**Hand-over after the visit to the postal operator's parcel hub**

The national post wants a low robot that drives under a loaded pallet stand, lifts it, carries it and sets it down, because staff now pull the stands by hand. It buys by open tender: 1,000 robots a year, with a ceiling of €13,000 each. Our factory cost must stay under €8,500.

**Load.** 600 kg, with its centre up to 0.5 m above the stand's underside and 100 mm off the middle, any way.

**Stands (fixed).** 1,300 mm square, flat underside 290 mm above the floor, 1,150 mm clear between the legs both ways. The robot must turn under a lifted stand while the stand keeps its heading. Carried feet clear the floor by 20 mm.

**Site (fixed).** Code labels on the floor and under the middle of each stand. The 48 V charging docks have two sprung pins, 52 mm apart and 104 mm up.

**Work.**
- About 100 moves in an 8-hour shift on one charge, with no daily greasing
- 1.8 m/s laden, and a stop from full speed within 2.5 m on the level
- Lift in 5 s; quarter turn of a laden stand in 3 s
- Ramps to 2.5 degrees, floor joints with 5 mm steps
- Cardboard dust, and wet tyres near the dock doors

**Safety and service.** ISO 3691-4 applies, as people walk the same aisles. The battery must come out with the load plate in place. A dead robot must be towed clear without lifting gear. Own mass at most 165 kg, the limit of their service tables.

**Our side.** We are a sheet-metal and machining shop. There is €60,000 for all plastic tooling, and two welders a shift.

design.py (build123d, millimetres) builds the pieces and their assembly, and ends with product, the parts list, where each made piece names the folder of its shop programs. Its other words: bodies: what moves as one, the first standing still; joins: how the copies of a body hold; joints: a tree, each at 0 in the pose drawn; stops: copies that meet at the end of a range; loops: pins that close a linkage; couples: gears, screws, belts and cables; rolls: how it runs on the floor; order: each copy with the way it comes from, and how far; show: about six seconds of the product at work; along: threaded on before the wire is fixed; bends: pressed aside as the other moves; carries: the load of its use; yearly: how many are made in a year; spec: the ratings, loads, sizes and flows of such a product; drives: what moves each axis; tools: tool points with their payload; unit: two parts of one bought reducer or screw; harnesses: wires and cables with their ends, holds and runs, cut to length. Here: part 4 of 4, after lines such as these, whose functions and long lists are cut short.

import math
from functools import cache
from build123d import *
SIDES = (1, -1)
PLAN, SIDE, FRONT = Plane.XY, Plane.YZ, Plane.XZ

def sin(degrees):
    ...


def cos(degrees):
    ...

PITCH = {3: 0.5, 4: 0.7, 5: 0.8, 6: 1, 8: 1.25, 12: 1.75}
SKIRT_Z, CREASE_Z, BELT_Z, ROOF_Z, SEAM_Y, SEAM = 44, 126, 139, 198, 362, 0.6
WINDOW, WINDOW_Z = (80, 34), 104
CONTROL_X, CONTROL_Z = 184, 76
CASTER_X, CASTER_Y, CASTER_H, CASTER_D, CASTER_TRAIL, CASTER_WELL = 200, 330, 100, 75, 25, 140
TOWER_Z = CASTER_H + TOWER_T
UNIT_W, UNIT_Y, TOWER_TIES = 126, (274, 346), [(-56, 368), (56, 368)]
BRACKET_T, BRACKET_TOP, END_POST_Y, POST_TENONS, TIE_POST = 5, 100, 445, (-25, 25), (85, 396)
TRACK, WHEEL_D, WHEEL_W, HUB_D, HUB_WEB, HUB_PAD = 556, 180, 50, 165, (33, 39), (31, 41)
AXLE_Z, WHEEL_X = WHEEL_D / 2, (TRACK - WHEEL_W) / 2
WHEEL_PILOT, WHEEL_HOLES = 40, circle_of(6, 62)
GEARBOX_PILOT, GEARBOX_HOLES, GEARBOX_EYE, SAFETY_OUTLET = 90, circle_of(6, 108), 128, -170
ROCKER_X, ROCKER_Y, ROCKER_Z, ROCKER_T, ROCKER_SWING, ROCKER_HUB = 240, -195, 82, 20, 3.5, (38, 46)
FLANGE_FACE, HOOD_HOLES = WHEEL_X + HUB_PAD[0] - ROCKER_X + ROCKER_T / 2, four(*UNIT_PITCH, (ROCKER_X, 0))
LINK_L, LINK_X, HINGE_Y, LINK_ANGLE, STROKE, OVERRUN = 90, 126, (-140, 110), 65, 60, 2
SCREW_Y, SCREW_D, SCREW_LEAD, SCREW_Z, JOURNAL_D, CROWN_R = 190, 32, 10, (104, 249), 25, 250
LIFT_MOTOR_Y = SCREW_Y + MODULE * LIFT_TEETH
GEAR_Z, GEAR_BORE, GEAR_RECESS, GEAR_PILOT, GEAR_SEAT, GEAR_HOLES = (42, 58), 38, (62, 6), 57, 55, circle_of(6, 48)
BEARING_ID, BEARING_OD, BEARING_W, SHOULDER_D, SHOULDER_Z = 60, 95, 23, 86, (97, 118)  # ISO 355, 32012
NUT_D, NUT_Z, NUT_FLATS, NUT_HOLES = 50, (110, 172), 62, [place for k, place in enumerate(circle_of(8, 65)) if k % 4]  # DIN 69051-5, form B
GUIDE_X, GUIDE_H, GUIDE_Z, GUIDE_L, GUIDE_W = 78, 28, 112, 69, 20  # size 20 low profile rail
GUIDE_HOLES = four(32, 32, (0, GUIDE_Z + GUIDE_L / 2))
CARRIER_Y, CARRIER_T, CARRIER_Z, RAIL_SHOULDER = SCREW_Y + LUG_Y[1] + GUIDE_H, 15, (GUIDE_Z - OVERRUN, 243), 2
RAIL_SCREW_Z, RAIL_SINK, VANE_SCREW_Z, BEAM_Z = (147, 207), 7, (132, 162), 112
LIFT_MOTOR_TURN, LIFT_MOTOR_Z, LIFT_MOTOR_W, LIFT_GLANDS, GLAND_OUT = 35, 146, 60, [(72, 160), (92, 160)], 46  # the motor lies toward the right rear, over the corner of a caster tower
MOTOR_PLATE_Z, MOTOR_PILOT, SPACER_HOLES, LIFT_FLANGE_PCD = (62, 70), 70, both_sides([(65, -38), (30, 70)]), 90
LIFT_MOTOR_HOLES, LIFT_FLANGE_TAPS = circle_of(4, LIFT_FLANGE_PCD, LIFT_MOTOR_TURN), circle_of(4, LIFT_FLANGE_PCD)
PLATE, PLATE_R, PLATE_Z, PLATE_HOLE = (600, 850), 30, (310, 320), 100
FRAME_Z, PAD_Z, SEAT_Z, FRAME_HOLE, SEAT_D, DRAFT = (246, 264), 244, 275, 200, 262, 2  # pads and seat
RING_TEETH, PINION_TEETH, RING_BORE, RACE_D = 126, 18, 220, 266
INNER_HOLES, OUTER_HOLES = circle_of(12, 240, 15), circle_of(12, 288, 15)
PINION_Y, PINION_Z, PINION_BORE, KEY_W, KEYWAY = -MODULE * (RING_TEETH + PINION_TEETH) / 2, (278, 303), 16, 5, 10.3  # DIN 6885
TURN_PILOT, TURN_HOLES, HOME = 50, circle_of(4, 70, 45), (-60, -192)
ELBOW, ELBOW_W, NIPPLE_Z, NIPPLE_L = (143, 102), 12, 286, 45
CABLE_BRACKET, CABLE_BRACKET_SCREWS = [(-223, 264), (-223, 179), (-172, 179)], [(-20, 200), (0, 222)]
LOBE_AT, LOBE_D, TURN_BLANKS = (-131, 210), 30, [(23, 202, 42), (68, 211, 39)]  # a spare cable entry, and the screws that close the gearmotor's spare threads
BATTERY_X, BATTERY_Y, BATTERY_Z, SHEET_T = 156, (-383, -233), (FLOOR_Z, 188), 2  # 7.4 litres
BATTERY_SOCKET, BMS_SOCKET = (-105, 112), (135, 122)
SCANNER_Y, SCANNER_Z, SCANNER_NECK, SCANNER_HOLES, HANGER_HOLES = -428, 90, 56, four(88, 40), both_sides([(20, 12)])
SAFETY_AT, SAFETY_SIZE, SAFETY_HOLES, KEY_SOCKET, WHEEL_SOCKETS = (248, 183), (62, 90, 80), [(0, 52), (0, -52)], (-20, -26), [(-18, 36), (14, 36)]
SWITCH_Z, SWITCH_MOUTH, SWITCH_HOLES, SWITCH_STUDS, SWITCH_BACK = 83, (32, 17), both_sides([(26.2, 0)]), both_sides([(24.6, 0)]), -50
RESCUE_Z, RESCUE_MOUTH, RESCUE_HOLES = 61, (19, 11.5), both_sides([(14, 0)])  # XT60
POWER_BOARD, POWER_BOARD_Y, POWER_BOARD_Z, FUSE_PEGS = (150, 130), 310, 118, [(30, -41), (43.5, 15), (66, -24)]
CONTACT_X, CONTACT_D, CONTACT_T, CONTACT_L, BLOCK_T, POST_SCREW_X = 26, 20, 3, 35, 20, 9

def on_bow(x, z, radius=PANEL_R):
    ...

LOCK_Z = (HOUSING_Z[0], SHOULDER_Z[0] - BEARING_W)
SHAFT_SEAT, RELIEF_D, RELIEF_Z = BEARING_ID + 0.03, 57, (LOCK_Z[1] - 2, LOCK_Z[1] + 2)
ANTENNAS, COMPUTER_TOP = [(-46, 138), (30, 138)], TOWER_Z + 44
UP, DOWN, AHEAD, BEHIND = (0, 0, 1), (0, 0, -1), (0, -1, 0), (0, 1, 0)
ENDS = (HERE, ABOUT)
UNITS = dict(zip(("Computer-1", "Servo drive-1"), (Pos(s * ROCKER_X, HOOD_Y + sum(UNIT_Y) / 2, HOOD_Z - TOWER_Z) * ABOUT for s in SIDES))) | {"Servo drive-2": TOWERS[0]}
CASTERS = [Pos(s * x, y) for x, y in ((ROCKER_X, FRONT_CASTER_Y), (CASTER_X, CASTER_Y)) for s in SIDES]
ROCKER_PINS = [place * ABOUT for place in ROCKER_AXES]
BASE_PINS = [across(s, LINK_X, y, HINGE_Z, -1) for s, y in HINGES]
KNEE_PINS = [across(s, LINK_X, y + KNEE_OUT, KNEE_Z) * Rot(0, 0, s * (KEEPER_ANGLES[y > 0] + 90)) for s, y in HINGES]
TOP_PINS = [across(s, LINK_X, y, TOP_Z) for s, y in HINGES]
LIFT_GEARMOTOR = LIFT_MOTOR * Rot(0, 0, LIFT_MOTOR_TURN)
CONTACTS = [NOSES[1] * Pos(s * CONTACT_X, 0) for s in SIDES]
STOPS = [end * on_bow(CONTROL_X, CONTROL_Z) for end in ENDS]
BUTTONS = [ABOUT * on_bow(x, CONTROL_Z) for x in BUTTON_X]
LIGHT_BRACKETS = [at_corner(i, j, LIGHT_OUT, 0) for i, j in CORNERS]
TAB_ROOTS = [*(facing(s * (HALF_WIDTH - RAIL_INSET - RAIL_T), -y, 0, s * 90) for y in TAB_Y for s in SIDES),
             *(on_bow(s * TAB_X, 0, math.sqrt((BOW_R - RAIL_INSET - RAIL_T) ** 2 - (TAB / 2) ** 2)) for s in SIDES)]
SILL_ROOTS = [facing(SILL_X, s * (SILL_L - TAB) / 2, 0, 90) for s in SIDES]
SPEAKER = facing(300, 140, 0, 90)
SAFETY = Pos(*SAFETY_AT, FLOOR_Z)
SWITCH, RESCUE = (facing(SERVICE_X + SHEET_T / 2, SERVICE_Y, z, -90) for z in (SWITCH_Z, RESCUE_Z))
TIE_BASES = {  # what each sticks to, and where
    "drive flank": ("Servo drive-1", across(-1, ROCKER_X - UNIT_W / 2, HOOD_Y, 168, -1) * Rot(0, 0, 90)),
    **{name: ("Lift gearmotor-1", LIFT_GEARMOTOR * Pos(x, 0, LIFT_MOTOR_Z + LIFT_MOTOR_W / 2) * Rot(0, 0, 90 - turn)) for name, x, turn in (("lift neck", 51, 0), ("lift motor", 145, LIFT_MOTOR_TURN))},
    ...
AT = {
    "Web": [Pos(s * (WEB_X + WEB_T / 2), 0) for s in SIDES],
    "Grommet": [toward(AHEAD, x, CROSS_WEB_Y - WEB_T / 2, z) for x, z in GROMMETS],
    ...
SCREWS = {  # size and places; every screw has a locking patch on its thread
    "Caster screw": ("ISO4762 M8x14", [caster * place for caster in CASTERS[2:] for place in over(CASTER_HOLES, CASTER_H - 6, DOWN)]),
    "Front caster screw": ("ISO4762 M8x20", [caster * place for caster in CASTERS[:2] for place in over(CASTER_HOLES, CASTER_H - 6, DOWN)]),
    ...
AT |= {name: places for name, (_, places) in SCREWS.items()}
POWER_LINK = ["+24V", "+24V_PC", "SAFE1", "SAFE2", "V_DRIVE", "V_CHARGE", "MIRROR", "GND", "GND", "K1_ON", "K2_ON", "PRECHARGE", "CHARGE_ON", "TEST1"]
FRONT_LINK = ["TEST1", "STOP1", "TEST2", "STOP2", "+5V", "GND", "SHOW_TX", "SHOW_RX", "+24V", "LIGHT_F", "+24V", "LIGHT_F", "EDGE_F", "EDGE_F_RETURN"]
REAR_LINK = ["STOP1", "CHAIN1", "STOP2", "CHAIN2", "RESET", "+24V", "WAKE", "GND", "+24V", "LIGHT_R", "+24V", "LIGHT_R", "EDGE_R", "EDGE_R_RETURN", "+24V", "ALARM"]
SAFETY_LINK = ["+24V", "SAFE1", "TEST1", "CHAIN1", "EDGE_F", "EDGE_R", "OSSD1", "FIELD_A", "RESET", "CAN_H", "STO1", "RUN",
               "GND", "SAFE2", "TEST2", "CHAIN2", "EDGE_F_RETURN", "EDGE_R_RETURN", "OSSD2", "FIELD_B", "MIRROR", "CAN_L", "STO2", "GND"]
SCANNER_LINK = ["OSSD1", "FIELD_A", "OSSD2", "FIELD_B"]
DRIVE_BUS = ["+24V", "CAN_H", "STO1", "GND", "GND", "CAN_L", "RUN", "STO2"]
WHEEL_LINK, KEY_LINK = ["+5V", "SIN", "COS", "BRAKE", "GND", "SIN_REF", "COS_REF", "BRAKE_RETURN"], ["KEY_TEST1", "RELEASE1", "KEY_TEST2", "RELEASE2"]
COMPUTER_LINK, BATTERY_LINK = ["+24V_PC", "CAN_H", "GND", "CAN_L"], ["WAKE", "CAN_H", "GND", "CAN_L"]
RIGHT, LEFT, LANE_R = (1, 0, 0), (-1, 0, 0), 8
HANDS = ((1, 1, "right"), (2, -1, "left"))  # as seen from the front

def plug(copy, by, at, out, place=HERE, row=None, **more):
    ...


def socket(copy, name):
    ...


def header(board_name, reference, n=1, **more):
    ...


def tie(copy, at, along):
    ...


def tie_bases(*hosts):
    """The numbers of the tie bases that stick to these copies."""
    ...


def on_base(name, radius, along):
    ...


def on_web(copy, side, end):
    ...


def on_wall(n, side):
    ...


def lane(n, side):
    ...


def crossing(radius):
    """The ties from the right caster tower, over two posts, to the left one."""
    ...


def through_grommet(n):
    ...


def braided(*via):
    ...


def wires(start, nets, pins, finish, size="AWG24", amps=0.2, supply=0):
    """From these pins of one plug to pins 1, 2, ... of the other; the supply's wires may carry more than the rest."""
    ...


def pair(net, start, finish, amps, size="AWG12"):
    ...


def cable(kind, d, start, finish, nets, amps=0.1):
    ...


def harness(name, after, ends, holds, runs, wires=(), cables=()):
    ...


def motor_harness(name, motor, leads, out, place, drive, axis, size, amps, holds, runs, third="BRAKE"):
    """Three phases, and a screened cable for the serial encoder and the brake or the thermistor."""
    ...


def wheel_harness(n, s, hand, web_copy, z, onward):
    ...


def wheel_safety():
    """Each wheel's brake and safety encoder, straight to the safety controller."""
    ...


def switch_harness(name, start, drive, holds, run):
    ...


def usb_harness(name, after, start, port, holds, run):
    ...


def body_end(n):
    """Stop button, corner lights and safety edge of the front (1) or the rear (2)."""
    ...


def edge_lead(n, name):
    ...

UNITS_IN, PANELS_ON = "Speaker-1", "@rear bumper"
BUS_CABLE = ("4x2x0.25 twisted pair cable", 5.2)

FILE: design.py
# Rails:
#   48 V, 24 Ah, from the battery through its 63 A fuse and the main switch: 38 A without end and 72 A for seconds.
#   48 V for the drives, 18 A each without end and 35 A for seconds, through the DC contactors K1 and K2 (100 A) and a 30 A fuse each. Braking current returns to the battery.
#   48 V for the converters, through fuses and diodes of their own from the battery, the charger or the rescue socket; so a blown drive fuse leaves the radio on,
#     a flat battery can be charged, and a portable pack frees the brakes of a dead robot.
#   24 V 1.6 A from converter U1: controller, safety controller, wheel brakes (0.4 A each to lift, one after the other, and 0.1 A to hold), drive logic, contactor coils, lights, alarm.
#   24 V 1.6 A from converter U2: computer, and through it scanner and cameras.
#   5 V 1 A and 3.3 V on the controller: display, microcontroller, gyro, CAN.
# Stop buttons, safety edges, the scanner's two safety outputs, the reset button and the contactors' mirror contacts are wired to the safety controller; the controller board
# only passes them on. The safety controller reads speed and direction from each wheel's safety encoder, picks the scanner's field by them, and alone feeds the wheel brakes,
# switching both poles ("Wheel safety").
#   Protective stop (scanner): RUN falls and the drives brake with their motors, into the battery. At standstill, or at once if the speed leaves its ramp, STO1 and STO2 take
#     the torque off and the brakes close. The contactors stay in, and the robot drives on by itself 2 s after the field is clear.
#   Emergency stop (buttons, edges, a fault): the same, and then SAFE1 and SAFE2 drop the contactor coils. They come back only on reset.
#   Release: both contacts of the key button go to the safety controller. It takes the torque off, frees the brakes only from standstill, and closes them above 0.5 m/s.
# The drives feed the brakes of lift and turntable from their own 48 V, chopped to 24 V, and not from U1; these brakes close with the torque off.
# Servo drive 1 runs the left wheel and the turntable, with their encoders ("Left wheel motor", "Turn motor") and the home switch.
# Servo drive 2 runs the right wheel and the lift ("Right wheel motor", "Lift motor") and reads the height sensor.
# Stop buttons, safety edges, lights, display, buttons and alarm reach the controller board by the front and rear harnesses; scanner and cameras plug into the computer.
HARNESSES = [
    harness("Main power", UNITS_IN,
            {"battery": plug("Battery-1", "XT90", (BATTERY_SOCKET[0], BATTERY_Y[0], BATTERY_SOCKET[1]), AHEAD, row=RIGHT), "drive": socket("Servo drive-1", "supply"),
             "in": header("Power", "J1"), "out": header("Power", "J2", keyed="pin contacts"),
             **{name: plug("Main switch-1", "ring M6", (*stud, SWITCH_BACK), BEHIND, SWITCH, DOWN) for name, stud in zip(("load", "line"), SWITCH_STUDS)}},
            {"front": on_base("drive flank", 7, BEHIND), "web": on_web("Front web-2", -1, -1), **lane(2, -1), "rear": on_web("Web-2", -1, 1)},
            [["battery", 195, [-125, -424, 114], [-158, -402, 120], [-167, -362, 150], "front"], ["drive", 105, [-190, -366, 174], "front"],
             braided("front", 190, "web", 82, "lane0", 91, "lane1", 82, "rear"), ["rear", 125, [-226, 190, 134], "in"], ["rear", 155, [-190, 225, 178], "out"],
             ["rear", 170, [-250, 195, 160], "line"], ["in", 110, [-240, 175, 134], "load"]],
            [["GND", "battery.1", "in.1", "8 mm2 black silicone", 38], ["PACK", "battery.2", "line.1", "8 mm2 red silicone", 38], ["BAT", "load.1", "in.2", "8 mm2 red silicone", 38],
             *pair("DRIVE1", "out", "drive", 18)]),
    harness("Rescue", UNITS_IN, {"socket": plug("Rescue socket-1", "lead", (0, 0, -13), DOWN, RESCUE, RIGHT, pitch=7.2), "in": header("Power", "J6")}, {},
            [["socket", 175, [-275, 225, 66], [-272, 234, 150], "in"]], pair("RESCUE", "socket", "in", 2.5, "AWG20")),
    harness("Rear drive power", UNITS_IN, {"out": header("Power", "J3", keyed="pin contacts"), "drive": socket("Servo drive-2", "supply")},
            {"neck": on_base("lift neck", 5, (cos(LIFT_MOTOR_TURN), sin(LIFT_MOTOR_TURN), 0)), "motor": on_base("lift motor", 5, RIGHT)},
            [["out", 210, [-112, 312, 178], [-30, 325, 185], "neck", 98, "motor", 110, [165, 402, 172], "drive"]], pair("DRIVE2", "out", "drive", 18)),
    harness("Charging", UNITS_IN,
            {"in": header("Power", "J4", keyed="socket contacts, where J3's plug has pins"),
             **{pole: plug(f"Contact nut-{n}", "ring M6", (0, 0, -5.2), BEHIND, CONTACTS[n - 1], DOWN) for n, pole in ((1, "minus"), (2, "plus"))}},
            {"fork": {"at": [-70, 400, 165], "along": [0.8, 0.6, 0]}}, [["in", 120, [-122, 348, 176], "fork"], ["fork", 90, "minus"], ["fork", 140, [5, 432, 155], "plus"]],
            [["GND", "in.1", "minus.1", "AWG12 black silicone", 24], ["CHARGE", "in.2", "plus.1", "AWG12 red silicone", 24]]),
    wheel_harness(1, 1, "Right", "Web-1", 92, [["web", 105, "power"], ["web", 105, "signal"]]),
    wheel_harness(2, -1, "Left", "Front web-2", 112, [["web", 100, [-196, -215, 140], "power"], ["web", 115, [-200, -212, 144], "signal"]]),
    wheel_safety(),
    motor_harness("Lift motor", "Lift gearmotor-1", [(x, -GLAND_OUT, z) for x, z in LIFT_GLANDS], AHEAD, LIFT_GEARMOTOR, "Servo drive-2", 2, "AWG16", 11,
                  {"top": on_base("lift leads", 4.5, (cos(45), -sin(45), 0))},
                  [["phases", 80, "top"], ["feedback", 68, "top"], ["top", 150, [205, 222, 152], "power"], ["top", 190, [222, 212, 152], "signal"]]),
    motor_harness("Turn motor", "Turn gearmotor-1", [(105, -20, 172), (105, -6, 172)], LEFT, Pos(0, PINION_Y), "Servo drive-1", 2, "AWG16", 11,
                  {"gearbox": on_base("turn gearbox", 4.5, LEFT), "lift": tie("Cable bracket-1", (-70, -200, 173), LEFT)},
                  [["phases", 97, "gearbox"], ["feedback", 97, "gearbox"], ["gearbox", 81, "lift"], ["lift", 250, [-160, -200, 152], [-245, -205, 156], "power"], ["lift", 280, [-160, -196, 152], [-265, -200, 156], "signal"]]),
    switch_harness("Home switch", plug("Home switch-1", "lead", (*HOME, 236), DOWN), "Servo drive-1", {"lift": on_base("home lead", 2, LEFT)},
                   ["switch", 68, [-48, -205, 203], "lift", 160, [-160, -218, 160], "drive"]),
    switch_harness("Height sensor", plug("Height sensor-1", "lead", (114.5, 294, BEAM_Z), BEHIND), "Servo drive-2", {"top": on_base("height lead", 2, AHEAD)},
                   ["switch", 160, [120, 328, 135], [150, 330, 168], "top", 125, [170, 245, 152], "drive"]),
    usb_harness("Floor camera", UNITS_IN, plug("Code camera-2", "lead", (-5, -18, 98), AHEAD), "down", {"a": on_base("floor camera", 2, AHEAD), "b": on_base("floor camera out", 2, RIGHT)},
                ["camera", 120, [-10, -62, 62], "a", 195, *through_grommet(1), "b", 200, [160, -222, 70], "computer"]),
    usb_harness("Load camera", UNITS_IN, plug("Code camera-1", "lead", (5, -18, 130), AHEAD), "up", {"a": on_base("load camera", 2, AHEAD), "b": on_base("load camera out", 2, RIGHT)},
                ["camera", 150, [8, -52, 105], [12, -64, 62], "a", 190, *through_grommet(2), "b", 190, [182, -208, 80], "computer"]),
    usb_harness("Depth camera", "@scanner", plug("Depth camera-1", "lead", (WINDOW[0] / 2 - 1, -END_POST_Y - 4, WINDOW_Z + 8), RIGHT), "depth", {"deck": on_base("depth lead", 2, RIGHT)},
                ["camera", 105, "deck", 140, [198, -384, 130], "computer"]),
    harness("Scanner", "@scanner", {"scanner": plug("Scanner-1", "lead", (50, SCANNER_Y + 8, 130), RIGHT), "computer": socket("Computer-1", "scanner")},
            {"deck": on_base("scanner lead", 2, RIGHT)}, [["scanner", 130, "deck", 140, [252, -385, 132], "computer"]],
            cables=[cable("3x2x0.14 twisted pair cable", 4, "scanner", "computer", ["+24V_PC", "TX_P", "RX_P", "GND", "TX_N", "RX_N"])]),
    harness("Scanner link", "@scanner", {"scanner": plug("Scanner-1", "lead", (50, SCANNER_Y + 28, 130), RIGHT), "controller": header("Controller", "J9", keyed="yellow label")},
            {"side": on_base("scanner link", 2, BEHIND)}, [["scanner", 215, [150, -396, 132], [167, -365, 150], "side", 170, [180, -235, 176], "controller"]],
            cables=[cable("4x0.14 cable", 3.5, "scanner", "controller", SCANNER_LINK)]),
    harness("Computer link", UNITS_IN, {"controller": header("Controller", "J6", keyed="red label"), "computer": socket("Computer-1", "controller")}, {},
            [{"via": ["controller", 75, "computer"], "cover": "twisted"}], wires("controller", COMPUTER_LINK, range(1, 5), "computer", "AWG22", 1)),
    harness("Battery link", UNITS_IN,
            {"controller": header("Controller", "J7", keyed="blue label"),
             "battery": plug("Battery-1", "Micro-Fit 2x2", (BMS_SOCKET[0], BATTERY_Y[0], BMS_SOCKET[1]), AHEAD, row=RIGHT, keyed="blue label")}, {"side": on_base("battery link", 2, AHEAD)},
            [{"via": ["controller", 145, [180, -245, 168], "side", 140, [166, -375, 134], [152, -402, 118], "battery"], "cover": "twisted"}], wires("controller", BATTERY_LINK, range(1, 5), "battery")),
    harness("Front", PANELS_ON,
            {"controller": header("Controller", "J5"), "bus": header("Controller", "J4"), "drive": socket("Servo drive-1", "bus"), **body_end(1),
             "display": plug("Display-1", "JST XH 4", (0, 8, -16), DOWN, on_bow(-CONTROL_X, CONTROL_Z), RIGHT)},
            {"side": on_base("computer flank", 5, AHEAD), "corner": on_wall(1, 1), "a": on_base("nose right", 4.5, LEFT), "b": on_base("nose left", 4.5, LEFT), "far": on_wall(2, -1)},
            [["controller", 165, [215, -245, 184], "side"], ["bus", 185, [215, -235, 186], "side"], braided("side", 145, [170, -366, 150], "corner", 130, [150, -400, 48], "a", 182, "b", 130, [-150, -400, 48], "far"),
             ["corner", 175, [205, -390, 70], "right"], ["corner", 60, "stop"], ["b", 110, "edge"], ["b", 115, "display"], ["far", 170, [-205, -390, 115], "left"], ["far", 155, [-225, -384, 128], "drive"]],
            [wire for pins, finish in ((range(1, 5), "stop"), (range(5, 9), "display"), ((9, 10), "right"), ((11, 12), "left"), ((13, 14), "edge"))
             for wire in wires("controller", FRONT_LINK, pins, finish)], [cable(*BUS_CABLE, "bus", "drive", DRIVE_BUS, 0.6)]),
    harness("Rear", PANELS_ON,
            {"controller": header("Controller", "J2"), "link": header("Controller", "J1", keyed="red label"), "power": header("Power", "J5"), "bus": header("Controller", "J3"),
             "chain": header("Controller", "J8"), "safety": plug("Safety controller-1", "Micro-Fit 2x12", (0, 0, SAFETY_SIZE[2]), UP, SAFETY, BEHIND),
             "key": plug("Safety controller-1", "Micro-Fit 2x2", (*KEY_SOCKET, SAFETY_SIZE[2]), UP, SAFETY, BEHIND),
             "drive": socket("Servo drive-2", "bus"), **body_end(2), "alarm": plug("Speaker-1", "JST PH 2", (39, 99, -9), BEHIND, SPEAKER, RIGHT),
             **{name: plug(f"{name.title()} button-1", f"JST PH {pins}", (0, 0, -20), DOWN, place, RIGHT, keyed="label in the button's colour")
                for name, pins, place in zip(("reset", "start", "release"), (2, 2, 4), BUTTONS)}},
            {**lane(1, 1), "web": on_web("Web-1", 1, 1), "side": on_base("rear flank", 6, BEHIND), **crossing(6)},
            [["controller", 155, [255, -120, 182], [205, -88, 182], "lane0"], ["link", 115, [225, -108, 178], "lane0"], ["bus", 145, [255, -114, 184], [205, -84, 184], "lane0"],
             braided("chain", 205, [215, -125, 182], "lane0"), braided("lane0", 91, "lane1", 83, "web", 235, [255, 230, 172], "side"), ["web", 110, "safety"], ["web", 85, "key"],
             ["side", 78, "corner"], braided("corner", 116, "inner", 64, "a", 172, "b"),
             ["web", 165, [270, 175, 160], "alarm"], ["side", 80, "right"], ["corner", 58, "drive"], ["corner", 90, "reset"], ["corner", 130, "start"], ["inner", 70, "release"],
             ["b", 60, [-102, 408, 96], "edge"], ["b", 135, [-140, 385, 160], "power"], ["b", 110, "stop"], ["b", 176, "far", 65, [-282, 382, 124], "left"]],
            [wire for pins, finish in ((range(1, 5), "stop"), ((5, 6), "reset"), ((7, 8), "start"), ((9, 10), "right"), ((11, 12), "left"), ((13, 14), "edge"), ((15, 16), "alarm"))
             for wire in wires("controller", REAR_LINK, pins, finish)] + wires("key", KEY_LINK, range(1, 5), "release")
            + wires("link", POWER_LINK, range(1, 15), "power", "AWG22", 0.3, 1.6) + wires("chain", SAFETY_LINK, range(1, 25), "safety", supply=0.7), [cable(*BUS_CABLE, "bus", "drive", DRIVE_BUS, 0.6)]),
    edge_lead(1, "Front"), edge_lead(2, "Rear"),
]

# Product

def some(name, *numbers):
    """Copies by number; all of them if no number is given."""
    return [f"{name}-{n}" for n in numbers or range(1, len(AT[name]) + 1)]


def batch(k, size):
    """The numbers of the k-th set of so many copies."""
    return range((k - 1) * size + 1, k * size + 1)


def put(copies, way=None, travel=150):
    return {"put": [copies] if isinstance(copies, str) else copies} | ({"from": list(way), "travel": travel} if way else {})


def fit(name, *numbers, travel=None):
    """Steps that bring these copies in along their own axes."""
    ways = {}
    for copy in some(name, *numbers):
        way = Plane(AT[name][int(copy.rpartition("-")[2]) - 1]).z_dir
        ways.setdefault(tuple(round(v, 5) + 0.0 for v in way), []).append(copy)
    travel = travel or (int(SCREWS[name][0].rpartition("x")[2]) + 2 if name in SCREWS else 20)
    return [put(copies, way, travel) for way, copies in ways.items()]


def group(name, steps, way, travel=250):
    return [{"group": name, "steps": steps}, put("@" + name, way, travel)]


def made(material, finish, *names):
    return {name: {"folder": name.lower().replace(" ", "_"), "material": material, "finish": finish} for name in names}


def bought(what, finish, grams, threads=(), **more):
    return {"bought": what, "finish": finish, "grams": grams} | ({"threads": list(threads)} if threads else {}) | more


def thread(d, start, end, at=((0, 0),), on=PLAN, pitch=None, male=False):
    return [{"male": male, "d": d, "pitch": pitch or PITCH[d], "from": list(on.from_local_coords((x, y, start))), "to": list(on.from_local_coords((x, y, end)))} for x, y in at]


def hinge(name, on, at, axis=(1, 0, 0), **more):
    return {"name": name, "type": "hinge", "on": on, "moves": name, "at": list(at), "axis": list(axis)} | more


LEGS = list(enumerate(("front right", "front left", "rear right", "rear left"), 1))
FOLD = [math.degrees(math.asin(sin(LINK_ANGLE) + travel / (2 * LINK_L))) - LINK_ANGLE for travel in (-STROKE - OVERRUN, OVERRUN)]
UNFOLD = [-FOLD[1], -FOLD[0]]
WHEEL_UNIT = "servo gearmotor 48 V 750 W with encoder, sine-cosine safety encoder, 24 V power-off brake of at most 2 N m and 15:1 planetary hub gearbox"
LIFT_UNIT = "servo gearmotor 48 V 400 W with multi-turn absolute encoder, 24 V power-off brake and 25:1 right-angle planetary gearbox"
TURN_UNIT = "servo gearmotor 48 V 400 W with encoder, 24 V power-off brake and 30:1 hypoid gearbox"
CASTER = "twin-wheel swivel caster for driven vehicles, 75 mm, 300 kg, polyurethane treads"
SLEWING_RING = "sealed four-point slewing bearing, bore 220, outer gear module 2.5 x 126, grease ports in the inner ring"
SPHERICAL_BEARING = "maintenance-free spherical plain bearing GE12C (12 x 22 x 10)"
BALL_SCREW, TAPER_BEARING, GUIDE = "ball screw 32 x 10 with flanged nut", "tapered roller bearing 32012 (60 x 95 x 23)", "linear guide EG20, rail and block"
STOP_BUTTON = "emergency stop button 22 mm, two break contacts, 24 V 2 A"
MAIN_SWITCH = "main switch: DC circuit breaker 80 V 63 A with rocker handle and M6 studs"
BLACK, ORANGE = "#1c1c1f paint", "#f26a10 plastic"

PIECES = {
    **made("mild steel S235", BLACK, "Web tie", "Bulkhead", "Caster tower", "End post", "Bumper tab"),
    **made("structural steel S355", BLACK, "Floor plate", "Web", "Front web", "Cross web", "Base plate", "Cheek", "Skin bracket", "Bumper rail", "Wheel sill", "Battery stop", "Battery wall"),
    **made("mild steel S235", "zinc steel", "Motor plate"),
    **made("structural steel S355", "zinc steel", "Battery strap"),
    **made("structural steel S355", "blackened steel", "Side bar", "Torque tube", "Lifting bracket"),
    **made("steel DC01", "zinc steel", "Caster hood", "Vane", "Sensor bracket", "Cable bracket", "Camera bridge", "Camera hanger"),
    **made("aluminium 5052-H32", "aluminium", "Controller tray", "Wheel arch"),
    **made("aluminium 5052-H32", BLACK, "Scanner deck", "Service bracket"),
    **made("aluminium 5052-H32", "#2b2a30 paint", "Front panel", "Rear panel"),
    **made("aluminium 5052-H32", "white paint", "Number plate"),
    **made("aluminium 6061-T6", "aluminium", "Top plate", "Plate rib", "Cover post", "Deck post", "Buffer yoke"),
    **made("aluminium 6061-T6", "#4a0d14 paint", "Pin cap"),
    **made("aluminium A356", BLACK, "Upper frame"),
    **made("aluminium A356", "dark grey paint", "Rocker", "Wheel hub", "Screw housing"),
    **made("cast steel", "blackened steel", "Pivot block", "Link", "Front link"),
    **made("alloy steel 42CrMo4", "steel", "Base pin", "Knee pin", "Top pin", "Rocker pin", "Lift gear", "Pinion", "Thrust cup", "Stop collar", "Stop ring", "Ball stud"),
    **made("steel C45", "steel", "Hollow shaft", "Locking ring"),
    **made("free-cutting steel 11SMnPb30", "zinc steel", "Spacer"),
    **made("TPU", "black rubber", "Tyre"),
    **made("foam", "black rubber", "Battery pad"),  # self-adhesive cellular EPDM
    **made("ABS", ORANGE, "Fascia"),
    **made("ABS", "#1c1c1f plastic", "Front cover", "Rear cover", "Side panel", "Service panel", "Gear guard"),
    **made("PC", "#7dffa0 plastic", "Right lens", "Left lens"),
    **made("acrylic", "clear", "Floor window", "Plate window"),
    **made("phenolic laminate", "black plastic", "Charging block"),
    **made("copper", "silver", "Charging contact"),
    **made("FR4", "green", "Controller board", "Power board", "Light board"),
    "Caster plate": bought(CASTER, "zinc steel", 500), "Caster fork": bought(CASTER, "zinc steel", 580), "Caster wheels": bought(CASTER, "black plastic", 450),
    "Wheel gearmotor": bought(WHEEL_UNIT, BLACK, 5000, thread(6, 0, -8, GEARBOX_HOLES)),
    "Wheel flange": bought(WHEEL_UNIT, "steel", 800, thread(8, FLANGE_FACE, FLANGE_FACE - 12, WHEEL_HOLES)),
    "Lift gearmotor": bought(LIFT_UNIT, BLACK, 3700, thread(6, MOTOR_PLATE_Z[1], MOTOR_PLATE_Z[1] + 10, LIFT_FLANGE_TAPS)),
    "Lift flange": bought(LIFT_UNIT, "steel", 400, thread(5, GEAR_SEAT, GEAR_SEAT + 13, GEAR_HOLES)),
    "Turn gearmotor": bought(TURN_UNIT, BLACK, 3000, thread(5, PAD_Z, PAD_Z - 14, TURN_HOLES) + thread(4, 42, 32, CABLE_BRACKET_SCREWS, FRONT)
                             + [tap for x, z, out in TURN_BLANKS for tap in thread(5, out, out - 8, [(x, z)], FRONT)]),

    "Turn shaft": bought(TURN_UNIT, "steel", 100, thread(6, PINION_Z[1] - 0.5, PINION_Z[1] - 14)),
    "Slewing inner ring": bought(SLEWING_RING, "blackened steel", 3900),
    "Slewing ring gear": bought(SLEWING_RING, "blackened steel", 4400, thread(8, PLATE_Z[0], PLATE_Z[0] - 20, OUTER_HOLES)),
    "Ball screw": bought(BALL_SCREW, "steel", 850, thread(12, SCREW_Z[0], SCREW_Z[0] + 22)), "Ball nut": bought(BALL_SCREW, "steel", 870),
    "Bearing cup": bought(TAPER_BEARING, "steel", 200), "Bearing cone": bought(TAPER_BEARING, "steel", 390),
    "Guide rail": bought(GUIDE, "steel", 290, thread(6, -CARRIER_Y, 10 - CARRIER_Y, [(0, z) for z in RAIL_SCREW_Z], FRONT)),
    "Guide block": bought(GUIDE, "steel", 240, thread(5, GUIDE_H - CARRIER_Y, GUIDE_H - CARRIER_Y - 7, GUIDE_HOLES, FRONT)),
    "Dust seal": bought("shaft seal 80 x 95 x 5", "black rubber", 15, material="rubber NBR"),
    "Long bush": bought("PTFE-lined wrapped bush 20 x 23 x 20", "bronze", 15), "Short bush": bought("PTFE-lined wrapped bush 20 x 23 x 10", "bronze", 8),
    "Flanged bush": bought("PTFE-lined flanged bush 20 x 23 x 30 x 21.5", "bronze", 20),
    "Joint ring": bought(SPHERICAL_BEARING, "steel", 8), "Joint ball": bought(SPHERICAL_BEARING, "steel", 9),
    "Cross pin": bought("slotted spring pin ISO 8752 8 x 45", "steel", 11, material="spring steel"),
    "Circlip": bought("circlip DIN 471 20 x 1.2", "blackened steel", 1.3, material="spring steel", flexible=True),
    **dict.fromkeys(("Bump buffer", "Droop buffer"), bought("rubber buffer 20 x 15, 90 Shore A, with stud M6 x 6", "black rubber", 10, thread(6, 0, -6, male=True), material="rubber NBR")),
    "Key": bought("parallel key DIN 6885 A 5 x 5 x 20", "steel", 4), "Pinion washer": bought("large washer 6.4 x 24 x 1.6", "zinc steel", 5),
    "Grease nipple": bought("long grease nipple M6", "blackened steel", 7, thread(6, 0, -5, male=True)),
    "Grease elbow": bought("tall 90 degree grease adapter, M6 taper to M6", "blackened steel", 28,
                           thread(6, FRAME_Z[1], FRAME_Z[1] - 7, male=True) + thread(6, ELBOW_W / 2, -1.5, [(0, NIPPLE_Z)], SIDE)),
    "Hole plug": bought("nickel-plated snap-in hole plug 10 mm", "chrome", 1, material="spring steel", flexible=True),
    "Bracket plug": bought("nickel-plated snap-in hole plug 10 mm, for 2 mm sheet", "chrome", 1, material="spring steel", flexible=True),
    "Bumper washer": bought("heavy washer DIN 7349 4.3 x 12 x 1.6", "zinc steel", 1.2), "Ball washer": {"bought": "ISO7089 M8"},
    "Dowel": {"bought": "ISO2338 6x12"}, "Standoff": {"bought": "STANDOFF M3x8"},
    "Gearbox washer": {"bought": "ISO7089 M6"}, "Wheel washer": {"bought": "ISO7089 M8"}, "Housing washer": {"bought": "ISO7089 M8"},
    "Switch nut": {"bought": "ISO4035 M12x1", "finish": "blackened steel"}, "Contact nut": {"bought": "ISO4032 M6"}, "Terminal nut": {"bought": "ISO4032 M6"},
    "Pillar": bought("hexagon spacer M4 x 10, male and female", "brass", 3, thread(4, TOWER_Z, TOWER_Z - 6, male=True) + thread(4, POWER_BOARD_Z, POWER_BOARD_Z - 8)),
    "Grommet": bought("push-in grommet 14 x 20, for 5 mm plate", "black rubber", 2, material="rubber EPDM"),
    "Tie base": bought("self-adhesive cable tie mount 13 x 19", "white plastic", 0.6, material="PA6"),
    "Light spacer": bought("nylon spacer 4.3 x 8 x 3", "white plastic", 0.1, material="PA6"),
    "Battery": bought("LiFePO4 battery pack 48 V 24 Ah with BMS protection, thermistor, contactor and 63 A fuse", "#27446e paint", 10500),
    "Servo drive": bought("dual servo drive 48 V, 2 x 20 A (50 A peak), CAN, two-channel safe torque off, quick-stop input, 24 V 1 A brake outputs chopped from the 48 V supply",
                          "dark grey paint", 650),
    "Safety controller": bought("two-channel safety controller PL d, 24 V 3 W, with stop, scanner and 8k2 edge inputs, speed monitor for two encoders, timed outputs and two-pole economiser brake outputs",
                                "#f0b81e plastic", 400),
    "Main switch": bought(MAIN_SWITCH, "black plastic", 105, thread(3, 0, -6, SWITCH_HOLES) + thread(6, SWITCH_BACK, SWITCH_BACK - 11, SWITCH_STUDS, male=True)),
    "Switch handle": bought(MAIN_SWITCH, "#d8200f plastic", 5),
    "Rescue socket": bought("panel socket XT60, 48 V, with tapped flange and leads", "#f0b81e plastic", 12, thread(3, 0, -5, RESCUE_HOLES)),
    "Computer": bought("fanless navigation computer 24 V 15 W with Wi-Fi", "aluminium", 600, thread(6, -UNIT_Y[1], 8 - UNIT_Y[1], ANTENNAS, FRONT, pitch=0.7)),
    "Antenna": bought("Wi-Fi stub antenna, SMA", "black plastic", 6, thread(6, 0, -6, pitch=0.7, male=True)),
    "Scanner": bought("safety laser scanner PL d, 24 V 4 W, two safety outputs, Ethernet", "black plastic", 550,
                      thread(4, BELT_Z, BELT_Z - 8, SCANNER_HOLES) + thread(4, SCANNER_Z, SCANNER_Z + 8, HANGER_HOLES)),
    "Depth camera": bought("depth camera, USB 5 V 2 W", "#0a0a0c plastic", 80, thread(4, 0, 13, [(s * POST_SCREW_X, 0) for s in SIDES])),
    "Code camera": bought("code reading camera with ring light, USB 5 V 2 W", "black plastic", 110),
    "Height sensor": bought("fork light barrier 24 V", "black plastic", 8),
    "Home switch": bought("inductive proximity switch M12 x 1, flush, range 4 mm, 24 V", "black plastic", 30, thread(12, 304, 243, pitch=1, male=True)),
    "Stop switch": bought(STOP_BUTTON, "#f0b81e plastic", 18, thread(22, 0, -12, pitch=1, male=True)), "Stop mushroom": bought(STOP_BUTTON, "#d8200f plastic", 6),
    "Stop nut": bought("panel ring nut M22 x 1", "black plastic", 2, thread(22, 0, 5, pitch=1)),
    "Reset button": bought("blue push button 16 mm, 24 V", "#2f62c8 plastic", 9, thread(16, 0, -12, pitch=1, male=True)),
    "Start button": bought("white push button 16 mm, 24 V", "white plastic", 9, thread(16, 0, -12, pitch=1, male=True)),
    "Release button": bought("key-operated button 16 mm, two make contacts, 24 V", "black plastic", 16, thread(16, 0, -12, pitch=1, male=True)),
    "Button nut": bought("panel nut M16 x 1", "zinc steel", 3, thread(16, 0, 3, pitch=1)),
    "Display": bought("serial display 2.8 inch, 5 V 1 W, with adhesive gasket", "#4a7fc4 plastic", 45),
    "Speaker": bought("boxed voice alarm 24 V 3 W", "black plastic", 60),
    "Safety edge": bought("pressure-sensitive safety edge, preformed, self-adhesive, with 8k2 end resistor and lead", "black rubber", 260, material="rubber EPDM"),
    **{name: {"bought": size, "finish": "zinc steel" if name in ("Plate screw", "Shield screw", "Blanking screw") else "blackened steel"} for name, (size, _) in SCREWS.items()},
}
PIECES["Hollow shaft"]["threads"] = thread(BEARING_ID, GEAR_Z[1] + 0.5, RELIEF_Z[0], pitch=2, male=True)
PIECES["Upper frame"]["threads"] = thread(12, *FRAME_Z, [HOME], pitch=1)
PIECES["Locking ring"]["threads"] = thread(BEARING_ID, *LOCK_Z, pitch=2)


LINK_NAMES = some("Front link", 1, 2, 3, 4) + some("Link", 1, 2, 3, 4)
PINS = some("Base pin") + some("Top pin") + some("Knee pin") + some("Rocker pin")  # in the order of their circlips
LIFTED_HOSTS = ("Turn gearmotor-1", "Cable bracket-1")


def link_set(n):
    return [LINK_NAMES[n - 1], f"Long bush-{n}", *some("Short bush", *batch(n, 2))]


BODIES = {
    "chassis": ["Floor plate-1"],
    **{f"{hand} rocker": [f"Rocker-{n}", *some("Flanged bush", *batch(n, 2)), f"Wheel gearmotor-{n}", f"Caster plate-{n}", *some("Front caster screw", *batch(n, 4)),
                          *some("Gearbox washer", *batch(n, 6)), *some("Gearbox screw", *batch(n, 6))] for n, _, hand in HANDS},
    **{f"{hand} wheel": [f"Wheel hub-{n}", f"Tyre-{n}", f"Wheel flange-{n}", *some("Wheel washer", *batch(n, 6)), *some("Wheel screw", *batch(n, 6))] for n, _, hand in HANDS},
    **{f"{leg} swivel": [f"Caster fork-{n}"] for n, leg in LEGS},
    **{f"{leg} caster": [f"Caster wheels-{n}"] for n, leg in LEGS},
    "front lower link": [*link_set(1), *link_set(2), "Torque tube-1"],
    "front upper link": [*link_set(3), *link_set(4), "Torque tube-2"],
    **{f"rear {hand} lower link": link_set(n + 4) for n, _, hand in HANDS},
    **{f"rear {hand} upper link": link_set(n + 6) for n, _, hand in HANDS},
    **{f"{hand} side bars": [*some("Side bar", *batch(n, 2)), *some("Knee pin", n, n + 2), *some("Circlip", n + 8, n + 10), *some("Keeper screw", n, n + 2)] for n, _, hand in HANDS},
    "lift": ["Upper frame-1", "Ball screw-1", "Thrust cup-1", "Cross pin-1", "Stop collar-1", "Lifting bracket-1", "Ball stud-1", "Joint ball-1", "Joint ring-1", "Vane-1",
             "Turn gearmotor-1", "Cable bracket-1", "Slewing inner ring-1", "Gear guard-1", "Home switch-1", "Switch nut-1",
             *some("Long bush", 9, 10, 11, 12), *some("Circlip", 5, 6, 7, 8), *some("Guide rail", 1, 2), *some("Tie base", *tie_bases(*LIFTED_HOSTS)),
             *(copy for name in ("Top pin", "Pin cap", "Cap screw", "Rail screw", "Stop screw", "Stud screw", "Ball washer", "Vane screw", "Turn motor screw", "Frame screw", "Shield screw",
                                 "Ring screw", "Guard screw", "Hole plug", "Grease nipple", "Grease elbow", "Passage screw", "Bracket plug", "Blanking screw") for copy in some(name))],
    "lift nut": ["Hollow shaft-1", "Locking ring-1", "Lock screw-1", "Ball nut-1", "Stop ring-1", "Lift gear-1", *some("Bearing cone", 1, 2), *some("Nut screw"), *some("Gear screw", *batch(1, 6))],
    "lift motor": ["Lift flange-1", "Lift gear-2", *some("Gear screw", *batch(2, 6))],
    "turntable": ["Top plate-1", "Slewing ring gear-1", "Plate window-1", "Target screw-1", *some("Plate screw"), *some("Plate rib", 1, 2), *some("Rib screw")],
    "pinion": ["Pinion-1", "Turn shaft-1", "Key-1", "Pinion washer-1", "Pinion screw-1"],
}

SILL_TABS = {n: [len(ENDS) * len(TAB_ROOTS) + k for k in batch(n, len(SILL_ROOTS))] for n in (1, 2)}
WEBS = some("Web") + some("Front web", 1, 2)
WELDED = ["Base plate-1", *WEBS, "Cross web-1", *some("Bulkhead", 1, 2), *some("Caster tower", 1, 2), *some("Battery wall", 1, 2), *some("Skin bracket"), "End post-1", "Battery stop-1"]
JOINS = [
    *([copy, "Floor plate-1", "weld"] for copy in WELDED),  # MIG fillets, clamped to a table
    *([copy, "Base plate-1", "weld"] for copy in [*WEBS, "Cross web-1", *some("Cheek")]),
    *([copy, "Cross web-1", "snap"] for copy in some("Grommet")),
    *([tab, f"Bumper rail-{n}", "weld"] for n in (1, 2) for tab in some("Bumper tab", *batch(n, len(TAB_ROOTS)))),
    *([tab, f"Wheel sill-{n}", "weld"] for n, tabs in SILL_TABS.items() for tab in some("Bumper tab", *tabs)),
    *([link, f"Torque tube-{n}", "weld"] for n in (1, 2) for link in some("Front link", *batch(n, 2))),  # TIG, round the tube's end inside the bore
    *([copy, "Base plate-1", "press"] for copy in some("Dowel")),  # m6 in H7, with retaining compound as well
    *([bush, LINK_NAMES[n - 1], "press"] for n in range(1, 9) for bush in link_set(n)[1:]),
    *([copy, "Upper frame-1", "press"] for copy in [*some("Long bush", 9, 10, 11, 12), "Joint ring-1"]), ["Cross pin-1", "Thrust cup-1", "press"],
    *([circlip, held, "snap"] for circlip, held in zip(some("Circlip"), PINS)),
    *([copy, "Controller tray-1", "press"] for copy in some("Standoff")),
    *(join for n in (1, 2) for join in (
        [f"Web-{n}", f"Bulkhead-{n}", "weld"], [f"Caster tower-{n}", f"Bulkhead-{n}", "weld"], [f"Front web-{n}", "Cross web-1", "weld"],
        [f"Front web-{n}", f"Cheek-{n + 2}", "weld"], *([bush, f"Rocker-{n}", "press"] for bush in some("Flanged bush", *batch(n, 2))), [f"Tyre-{n}", f"Wheel hub-{n}", "overmould"],
        [f"Bearing cup-{n}", "Screw housing-1", "press"], [f"Bearing cone-{n}", "Hollow shaft-1", "press"], [f"Dust seal-{n}", "Screw housing-1", "press"],
        [f"Hole plug-{n}", "Gear guard-1", "snap"], [f"Safety edge-{n}", f"Bumper rail-{n}", "glue"], [f"Plate rib-{n}", "Top plate-1", "glue"],
        [f"Right lens-{n}", f"Fascia-{n}", "glue"], [f"Left lens-{n}", f"Fascia-{n}", "glue"])),
    *([base, host, "glue"] for base, (host, _) in zip(some("Tie base"), TIE_BASES.values())),
    ["Floor window-1", "Floor plate-1", "glue"], ["Plate window-1", "Top plate-1", "glue"], ["Battery pad-1", "Battery strap-1", "glue"],
    ["Number plate-1", "Front panel-1", "glue"], ["Display-1", "Front panel-1", "glue"], ["Bracket plug-1", "Cable bracket-1", "snap"],
]

JOINTS = [
    {"name": "lift", "type": "slide", "on": "chassis", "moves": "lift", "at": [0, SCREW_Y, NUT_Z[1]], "axis": list(UP), "range": [-STROKE - OVERRUN, OVERRUN]},
    hinge("turntable", "lift", (0, 0, SEAT_Z + 17.5), UP),
    hinge("pinion", "lift", (0, PINION_Y, PINION_Z[0]), UP),
    hinge("lift nut", "chassis", (0, SCREW_Y, SHOULDER_Z[1]), UP),
    hinge("lift motor", "chassis", (0, LIFT_MOTOR_Y, MOTOR_PLATE_Z[1]), UP),
    *(hinge(f"{hand} rocker", "chassis", ROCKER_PINS[n - 1].position, range=[-ROCKER_SWING, ROCKER_SWING]) for n, _, hand in HANDS),  # the buffers touch at the foot or crest of a 4 degree ramp
    *(hinge(f"{hand} wheel", f"{hand} rocker", (s * TRACK / 2, 0, AXLE_Z)) for _, s, hand in HANDS),
    *(hinge(f"{leg} swivel", f"{HANDS[n - 1][2]} rocker" if n <= 2 else "chassis", CASTERS[n - 1].position + (0, 0, CASTER_H - 10), UP) for n, leg in LEGS),
    *(hinge(f"{leg} caster", f"{leg} swivel", CASTERS[n - 1].position + (0, CASTER_TRAIL, CASTER_D / 2)) for n, leg in LEGS),
    hinge("front lower link", "chassis", BASE_PINS[0].position, range=FOLD),
    *(hinge(f"rear {hand} lower link", "chassis", BASE_PINS[n + 1].position, range=FOLD) for n, _, hand in HANDS),
    *(hinge(f"{hand} side bars", "front lower link", KNEE_PINS[n - 1].position, range=UNFOLD) for n, _, hand in HANDS),
    hinge("front upper link", "right side bars", KNEE_PINS[0].position, range=UNFOLD),
    *(hinge(f"rear {hand} upper link", f"{hand} side bars", KNEE_PINS[n + 1].position, range=UNFOLD) for n, _, hand in HANDS),
]
LOOPS = [("front upper link", "left side bars", KNEE_PINS[1]), ("front upper link", "lift", TOP_PINS[0]),
         *((f"rear {hand} lower link", f"{hand} side bars", KNEE_PINS[n + 1]) for n, _, hand in HANDS),
         *((f"rear {hand} upper link", "lift", TOP_PINS[n + 1]) for n, _, hand in HANDS)]


def caster(n):
    return put([f"Caster plate-{n}", f"Caster fork-{n}", f"Caster wheels-{n}"], DOWN)


def drive_unit(n, s, hand):
    out, inward = (s, 0, 0), (-s, 0, 0)
    return [
        *group(f"{hand} drive unit", [
            put(f"Rocker-{n}"), *fit("Flanged bush", *batch(n, 2), travel=25), put([f"Wheel gearmotor-{n}", f"Wheel flange-{n}"], inward),
            *fit("Gearbox washer", *batch(n, 6)), *fit("Gearbox screw", *batch(n, 6)),
            *group(f"{hand} wheel", [put(f"Wheel hub-{n}"), put(f"Tyre-{n}") | {"in_place": "poured"}], out), *fit("Wheel washer", *batch(n, 6)), *fit("Wheel screw", *batch(n, 6)),
            caster(n), *fit("Front caster screw", *batch(n, 4))], UP),
        *fit("Rocker pin", n, travel=80), *fit("Circlip", n + 12, travel=8), *fit("Keeper screw", n + 4),
        *group(f"{hand} yoke", [put(f"Buffer yoke-{n}"), *fit("Bump buffer", n, travel=80)], UP), *fit("Yoke screw", *batch(n, 2)),
        put(f"Web tie-{n}", UP), *fit("Tie screw", *batch(n, 6)), put(f"Wheel arch-{n}", UP, 180), *fit("Arch screw", *batch(n, 2)),
        *group(f"{hand} sill", [put(f"Wheel sill-{n}"), put(some("Bumper tab", *SILL_TABS[n]), DOWN, 30)], out, 60), *fit("Bumper washer", *SILL_TABS[n]), *fit("Bumper screw", *SILL_TABS[n])]


def bushes(*numbers):
    return [step for n in numbers for step in (*fit("Long bush", n, travel=25), *fit("Short bush", *batch(n, 2)))]


def front_links(n):
    right, left = batch(n, 2)
    return [put(f"Torque tube-{n}"), put(f"Front link-{right}", RIGHT, 60), put(f"Front link-{left}", LEFT, 60), *bushes(right, left)]


def bumper(n, name, way):
    tabs = batch(n, len(TAB_ROOTS))
    return [*group(f"{name} bumper", [put(f"Bumper rail-{n}"), put(some("Bumper tab", *tabs), DOWN, 30), put(f"Safety edge-{n}", DOWN, 30)], way, 480),
            *fit("Bumper washer", *tabs), *fit("Bumper screw", *tabs)]


def end_of_body(n, name, way, fittings):
    return [*group(f"{name} fascia", [put(f"Fascia-{n}"), put([f"Right lens-{n}", f"Left lens-{n}"], DOWN, 40)], way),
            *group(f"{name} panel", [put(f"{name.title()} panel-1"), put([f"Stop switch-{n}", f"Stop mushroom-{n}"], Plane(STOPS[n - 1]).z_dir, 40), *fit("Stop nut", n, travel=25), *fittings], way),
            *fit("Panel screw", *batch(n, 4))]


ORDER = [
    put("Floor plate-1"), put("Base plate-1", UP), put(some("Cheek"), UP), put(some("Bulkhead", 1, 2), UP), put(some("Caster tower", 1, 2), UP), put("Cross web-1", UP), put(WEBS, UP),
    put(some("Skin bracket") + ["End post-1"], UP), put("Battery stop-1", UP), put(some("Battery wall", 1, 2), UP),
    caster(3), caster(4), *fit("Caster screw"), put("Floor window-1", UP),
    *fit("Dowel"), put(some("Pivot block"), UP), *fit("Block screw"), *fit("Droop buffer"), *fit("Tie base", *tie_bases("Floor plate-1", "Base plate-1")), *fit("Grommet"),
    *group("charging block", [put("Charging block-1"), put(some("Charging contact", 1, 2), BEHIND), *fit("Contact nut", 1, 2), *fit("Contact nut", 3, 4)], BEHIND),
    *fit("Nose screw"),
    *(step for hand in HANDS for step in drive_unit(*hand)), put(some("Caster hood", 1, 2), UP), *fit("Hood screw"),
    *group("cameras", [put("Camera bridge-1"), put("Code camera-2", DOWN), *fit("Camera screw", 3, 4), put("Code camera-1", UP), *fit("Camera screw", 1, 2)], UP), *fit("Foot screw", 1, 2, 3, 4),
    *group("screw jack", [
        put("Screw housing-1"), put(["Bearing cup-1", "Bearing cone-1"], UP), put("Hollow shaft-1", UP), put(["Bearing cup-2", "Bearing cone-2"], DOWN), put("Locking ring-1", DOWN),
        *fit("Dust seal", travel=40), put("Lift gear-1", DOWN), *fit("Gear screw", *batch(1, 6)), *fit("Lock screw"),
        *group("ball screw", [put(["Ball nut-1", "Ball screw-1"]), put("Stop ring-1", DOWN), put("Stop collar-1", DOWN), *fit("Stop screw"), put("Thrust cup-1", UP), put("Cross pin-1", RIGHT, 50)], UP),
        *fit("Nut screw"),
        *group("guides", [put("Lifting bracket-1"), *(put([f"Guide rail-{n}", f"Guide block-{n}"], AHEAD) for n in (1, 2)), *fit("Rail screw"),
                          put("Vane-1", BEHIND), *fit("Vane screw")], BEHIND), *fit("Guide screw")], UP),
    *fit("Housing washer"), *fit("Housing screw"), put(some("Spacer", 1, 2, 3, 4), UP),
    {"group": "lift motor", "steps": [put("Motor plate-1"), put(["Lift gearmotor-1", "Lift flange-1"], UP), *fit("Lift motor screw"), put("Lift gear-2", DOWN), *fit("Gear screw", *batch(2, 6))]},
    put("@lift motor") | {"path": [[0, 0, 80], [0, 40, 0], [0, 0, 220]]}, *fit("Spacer screw"),
    *group("height sensor", [put("Sensor bracket-1"), put("Height sensor-1", (-1, 0, 0)), *fit("Sensor screw")], UP), *fit("Foot screw", 5, 6),
    *group("linkage", [
        *front_links(1), *group("front upper links", front_links(2), UP, 100), put(some("Side bar", 1, 4), RIGHT, 20), put(some("Side bar", 2, 3), LEFT, 20), *fit("Knee pin", 1, 2, travel=75),
        *(step for n, way in ((5, DOWN), (6, DOWN), (7, UP), (8, UP)) for step in group(f"link {n}", [put(LINK_NAMES[n - 1]), *bushes(n)], way, 100)),
        *fit("Knee pin", 3, 4, travel=75), *fit("Circlip", 9, 10, 11, 12, travel=5), *fit("Keeper screw", 1, 2, 3, 4)], UP),
    *(put(some("Base pin", n, n + 2)) | {"path": [[-s * 62, 0, 0], [0, -16, 0], [0, 0, 220]]} for n, s, _ in HANDS), *fit("Circlip", 1, 2, 3, 4, travel=5),
    put("Battery-1") | {"path": [[0, 0, 20], [0, -260, 0]]}, {"group": "strap", "steps": [put("Battery strap-1"), put("Battery pad-1", DOWN, 170)]},
    put("@strap") | {"path": [[0, -6, 0], [0, 0, 170]]}, *fit("Strap screw"),
    put("Ball stud-1", UP),
    *group("upper frame", [put("Upper frame-1"), *fit("Long bush", 9, 10, 11, 12, travel=25), put(["Joint ring-1", "Joint ball-1"], UP), *fit("Passage screw"), *fit("Grease elbow"), *fit("Grease nipple"),
                           put(["Turn gearmotor-1", "Turn shaft-1"], DOWN), *fit("Turn motor screw"), put("Cable bracket-1", AHEAD), *fit("Shield screw"), *fit("Tie base", *tie_bases(*LIFTED_HOSTS)),
                           *fit("Bracket plug"), *fit("Blanking screw"),
                           put("Key-1", BEHIND, 10), put("Pinion-1", UP), put("Pinion washer-1", UP), *fit("Pinion screw"), put("Home switch-1", UP), put("Switch nut-1", UP)], UP),
    *fit("Top pin", travel=55), *fit("Circlip", 5, 6, 7, 8, travel=5), *fit("Pin cap"), *fit("Cap screw"), *fit("Frame screw"), *fit("Ball washer"), *fit("Stud screw"),
    put(["Slewing inner ring-1", "Slewing ring gear-1"], UP), *fit("Ring screw"),
    put("Gear guard-1", UP), *fit("Guard screw"), *fit("Hole plug"),
    *(step for unit in UNITS for step in group(unit.lower(), [put(unit), *fit("Tie base", *tie_bases(unit))], UP)),
    *fit("Unit screw"), *fit("Antenna"), *fit("Pillar"), put("Power board-1", UP), *fit("Power board screw"),
    put("Safety controller-1", UP), *fit("Safety controller screw"), *fit("Tie base", *tie_bases("Lift gearmotor-1")),
    put("Service bracket-1", UP), *fit("Service screw"), put("Rescue socket-1", RIGHT, 20),
    {"group": "main switch", "steps": [put(["Main switch-1", "Switch handle-1"]), *fit("Terminal nut")]}, put("@main switch") | {"path": [[20, 0, 0], [0, 0, 150]]}, *fit("Switch screw"),
    *group("controller", [put("Controller tray-1"), put(some("Standoff"), DOWN, 12), put("Controller board-1", UP), *fit("Controller screw")], UP), *fit("Tray screw"),
    *fit("Light spacer"), *(put(f"Light board-{n}", Plane(LIGHT_BRACKETS[n - 1]).z_dir) for n, _ in LEGS), *fit("Light screw"), put("Speaker-1", UP), *fit("Speaker screw"),
    put(some("Cover post") + some("Deck post", 1, 2), UP), *fit("Post screw"),
    *group("scanner", [put("Scanner deck-1"), put("Scanner-1", AHEAD), *fit("Scanner screw"), *fit("Tie base", *tie_bases("Scanner deck-1")),
                       *group("depth camera", [put("Camera hanger-1"), put("Depth camera-1", AHEAD), *fit("Hanger screw", 1, 2)], DOWN, 60), *fit("Hanger screw", 3, 4)], UP), *fit("Deck screw"),
    *end_of_body(1, "front", AHEAD, [put("Display-1", Plane(on_bow(-CONTROL_X, CONTROL_Z)).z_dir), put("Number plate-1", AHEAD)]),
    *end_of_body(2, "rear", BEHIND, [*(put(f"{name} button-1", Plane(place).z_dir) for name, place in zip(("Reset", "Start", "Release"), BUTTONS)), *fit("Button nut")]),
    *bumper(1, "front", AHEAD), *bumper(2, "rear", BEHIND),
    put("Side panel-1", (1, 0, 0)), put("Service panel-1", (-1, 0, 0)), *fit("Side screw"),
    put("Front cover-1", AHEAD, 480), put("Rear cover-1", BEHIND, 480), *fit("Cover screw"),
    *group("top plate", [put("Top plate-1"), put("Plate window-1", DOWN), *fit("Target screw"), put(some("Plate rib", 1, 2), DOWN), *fit("Rib screw")], UP), *fit("Plate screw"),
]

product = {
    "name": "Warehouse lifting mobile robot",
    "yearly": 1000,
    "pieces": PIECES,
    "bodies": BODIES,
    "joins": JOINS,
    "joints": JOINTS,
    "loops": [{"between": [first, second], "at": list(place.position), "axis": [1, 0, 0]} for first, second, place in LOOPS],
    "stops": [{"joint": "lift", "at": OVERRUN, "between": ["Stop collar-1", "Stop ring-1"]}, {"joint": "lift", "at": -STROKE - OVERRUN, "between": ["Thrust cup-1", "Ball nut-1"]},
              *({"joint": f"{hand} rocker", "at": s * ROCKER_SWING, "between": [f"Rocker-{n}", f"{buffer} buffer-{n}"]} for n, _, hand in HANDS for s, buffer in ((1, "Bump"), (-1, "Droop")))],
    "bends": [[f"{buffer} buffer-{n}", f"Rocker-{n}"] for n in (1, 2) for buffer in ("Bump", "Droop")],
    "couples": [{"follows": "lift nut", "drive": "lift", "ratio": -360 / SCREW_LEAD, "between": ["Ball nut-1", "Ball screw-1"], "unit": True},
                {"follows": "lift motor", "drive": "lift nut", "ratio": -1, "between": ["Lift gear-2", "Lift gear-1"]},
                {"follows": "pinion", "drive": "turntable", "ratio": -RING_TEETH / PINION_TEETH, "between": ["Pinion-1", "Slewing ring gear-1"]}],
    "rolls": {"along": list(AHEAD), "wheels": [[f"{hand} wheel", f"Tyre-{n}"] for n, _, hand in HANDS] + [[f"{leg} caster", f"Caster wheels-{n}"] for n, leg in LEGS]},
    # At 3000 rpm the motors give 2.39 and 1.27 N m; the gearing passes 90% of it to a wheel, 75% to the lift and 78% to the turntable.
    # The peaks are the drives' current limits. The wheel drives are capped at 1.8 m/s, where their motors turn 2865 rpm,
    # and at 2 N m per motor when they brake or set off backward.
    "drives": [*({"joint": f"{hand} wheel", "by": [f"Wheel gearmotor-{n}", f"Wheel flange-{n}"], "rated": 32, "peak": 64, "speed": 1146, "brake": True} for n, _, hand in HANDS),
               {"joint": "lift", "by": ["Lift gearmotor-1", "Lift flange-1"], "rated": 14900, "peak": 22000, "speed": 20, "brake": True},
               {"joint": "turntable", "by": ["Turn gearmotor-1", "Turn shaft-1"], "rated": 208, "peak": 410, "speed": 85, "brake": True}],
    "tools": [{"on": "Top plate-1", "at": [0, 0, PLATE_Z[1]], "payload_kg": 600}],
    "carries": [{"on": ["Top plate-1"], "newtons": 5900}],
    "harnesses": HARNESSES,
    "order": ORDER,
    "show": [{"move": {"lift": -STROKE}, "seconds": 1}, {"move": {"roll": 500}, "seconds": 1.2}, {"move": {"lift": 0}, "seconds": 1.2},
             {"move": {"turntable": 180}, "seconds": 2}, {"move": {"roll": 0}, "seconds": 1.2}],
    "spec": {"size": [650, 950, 320], "grams": 148000, "volts": 48, "run_hours": 8},
}
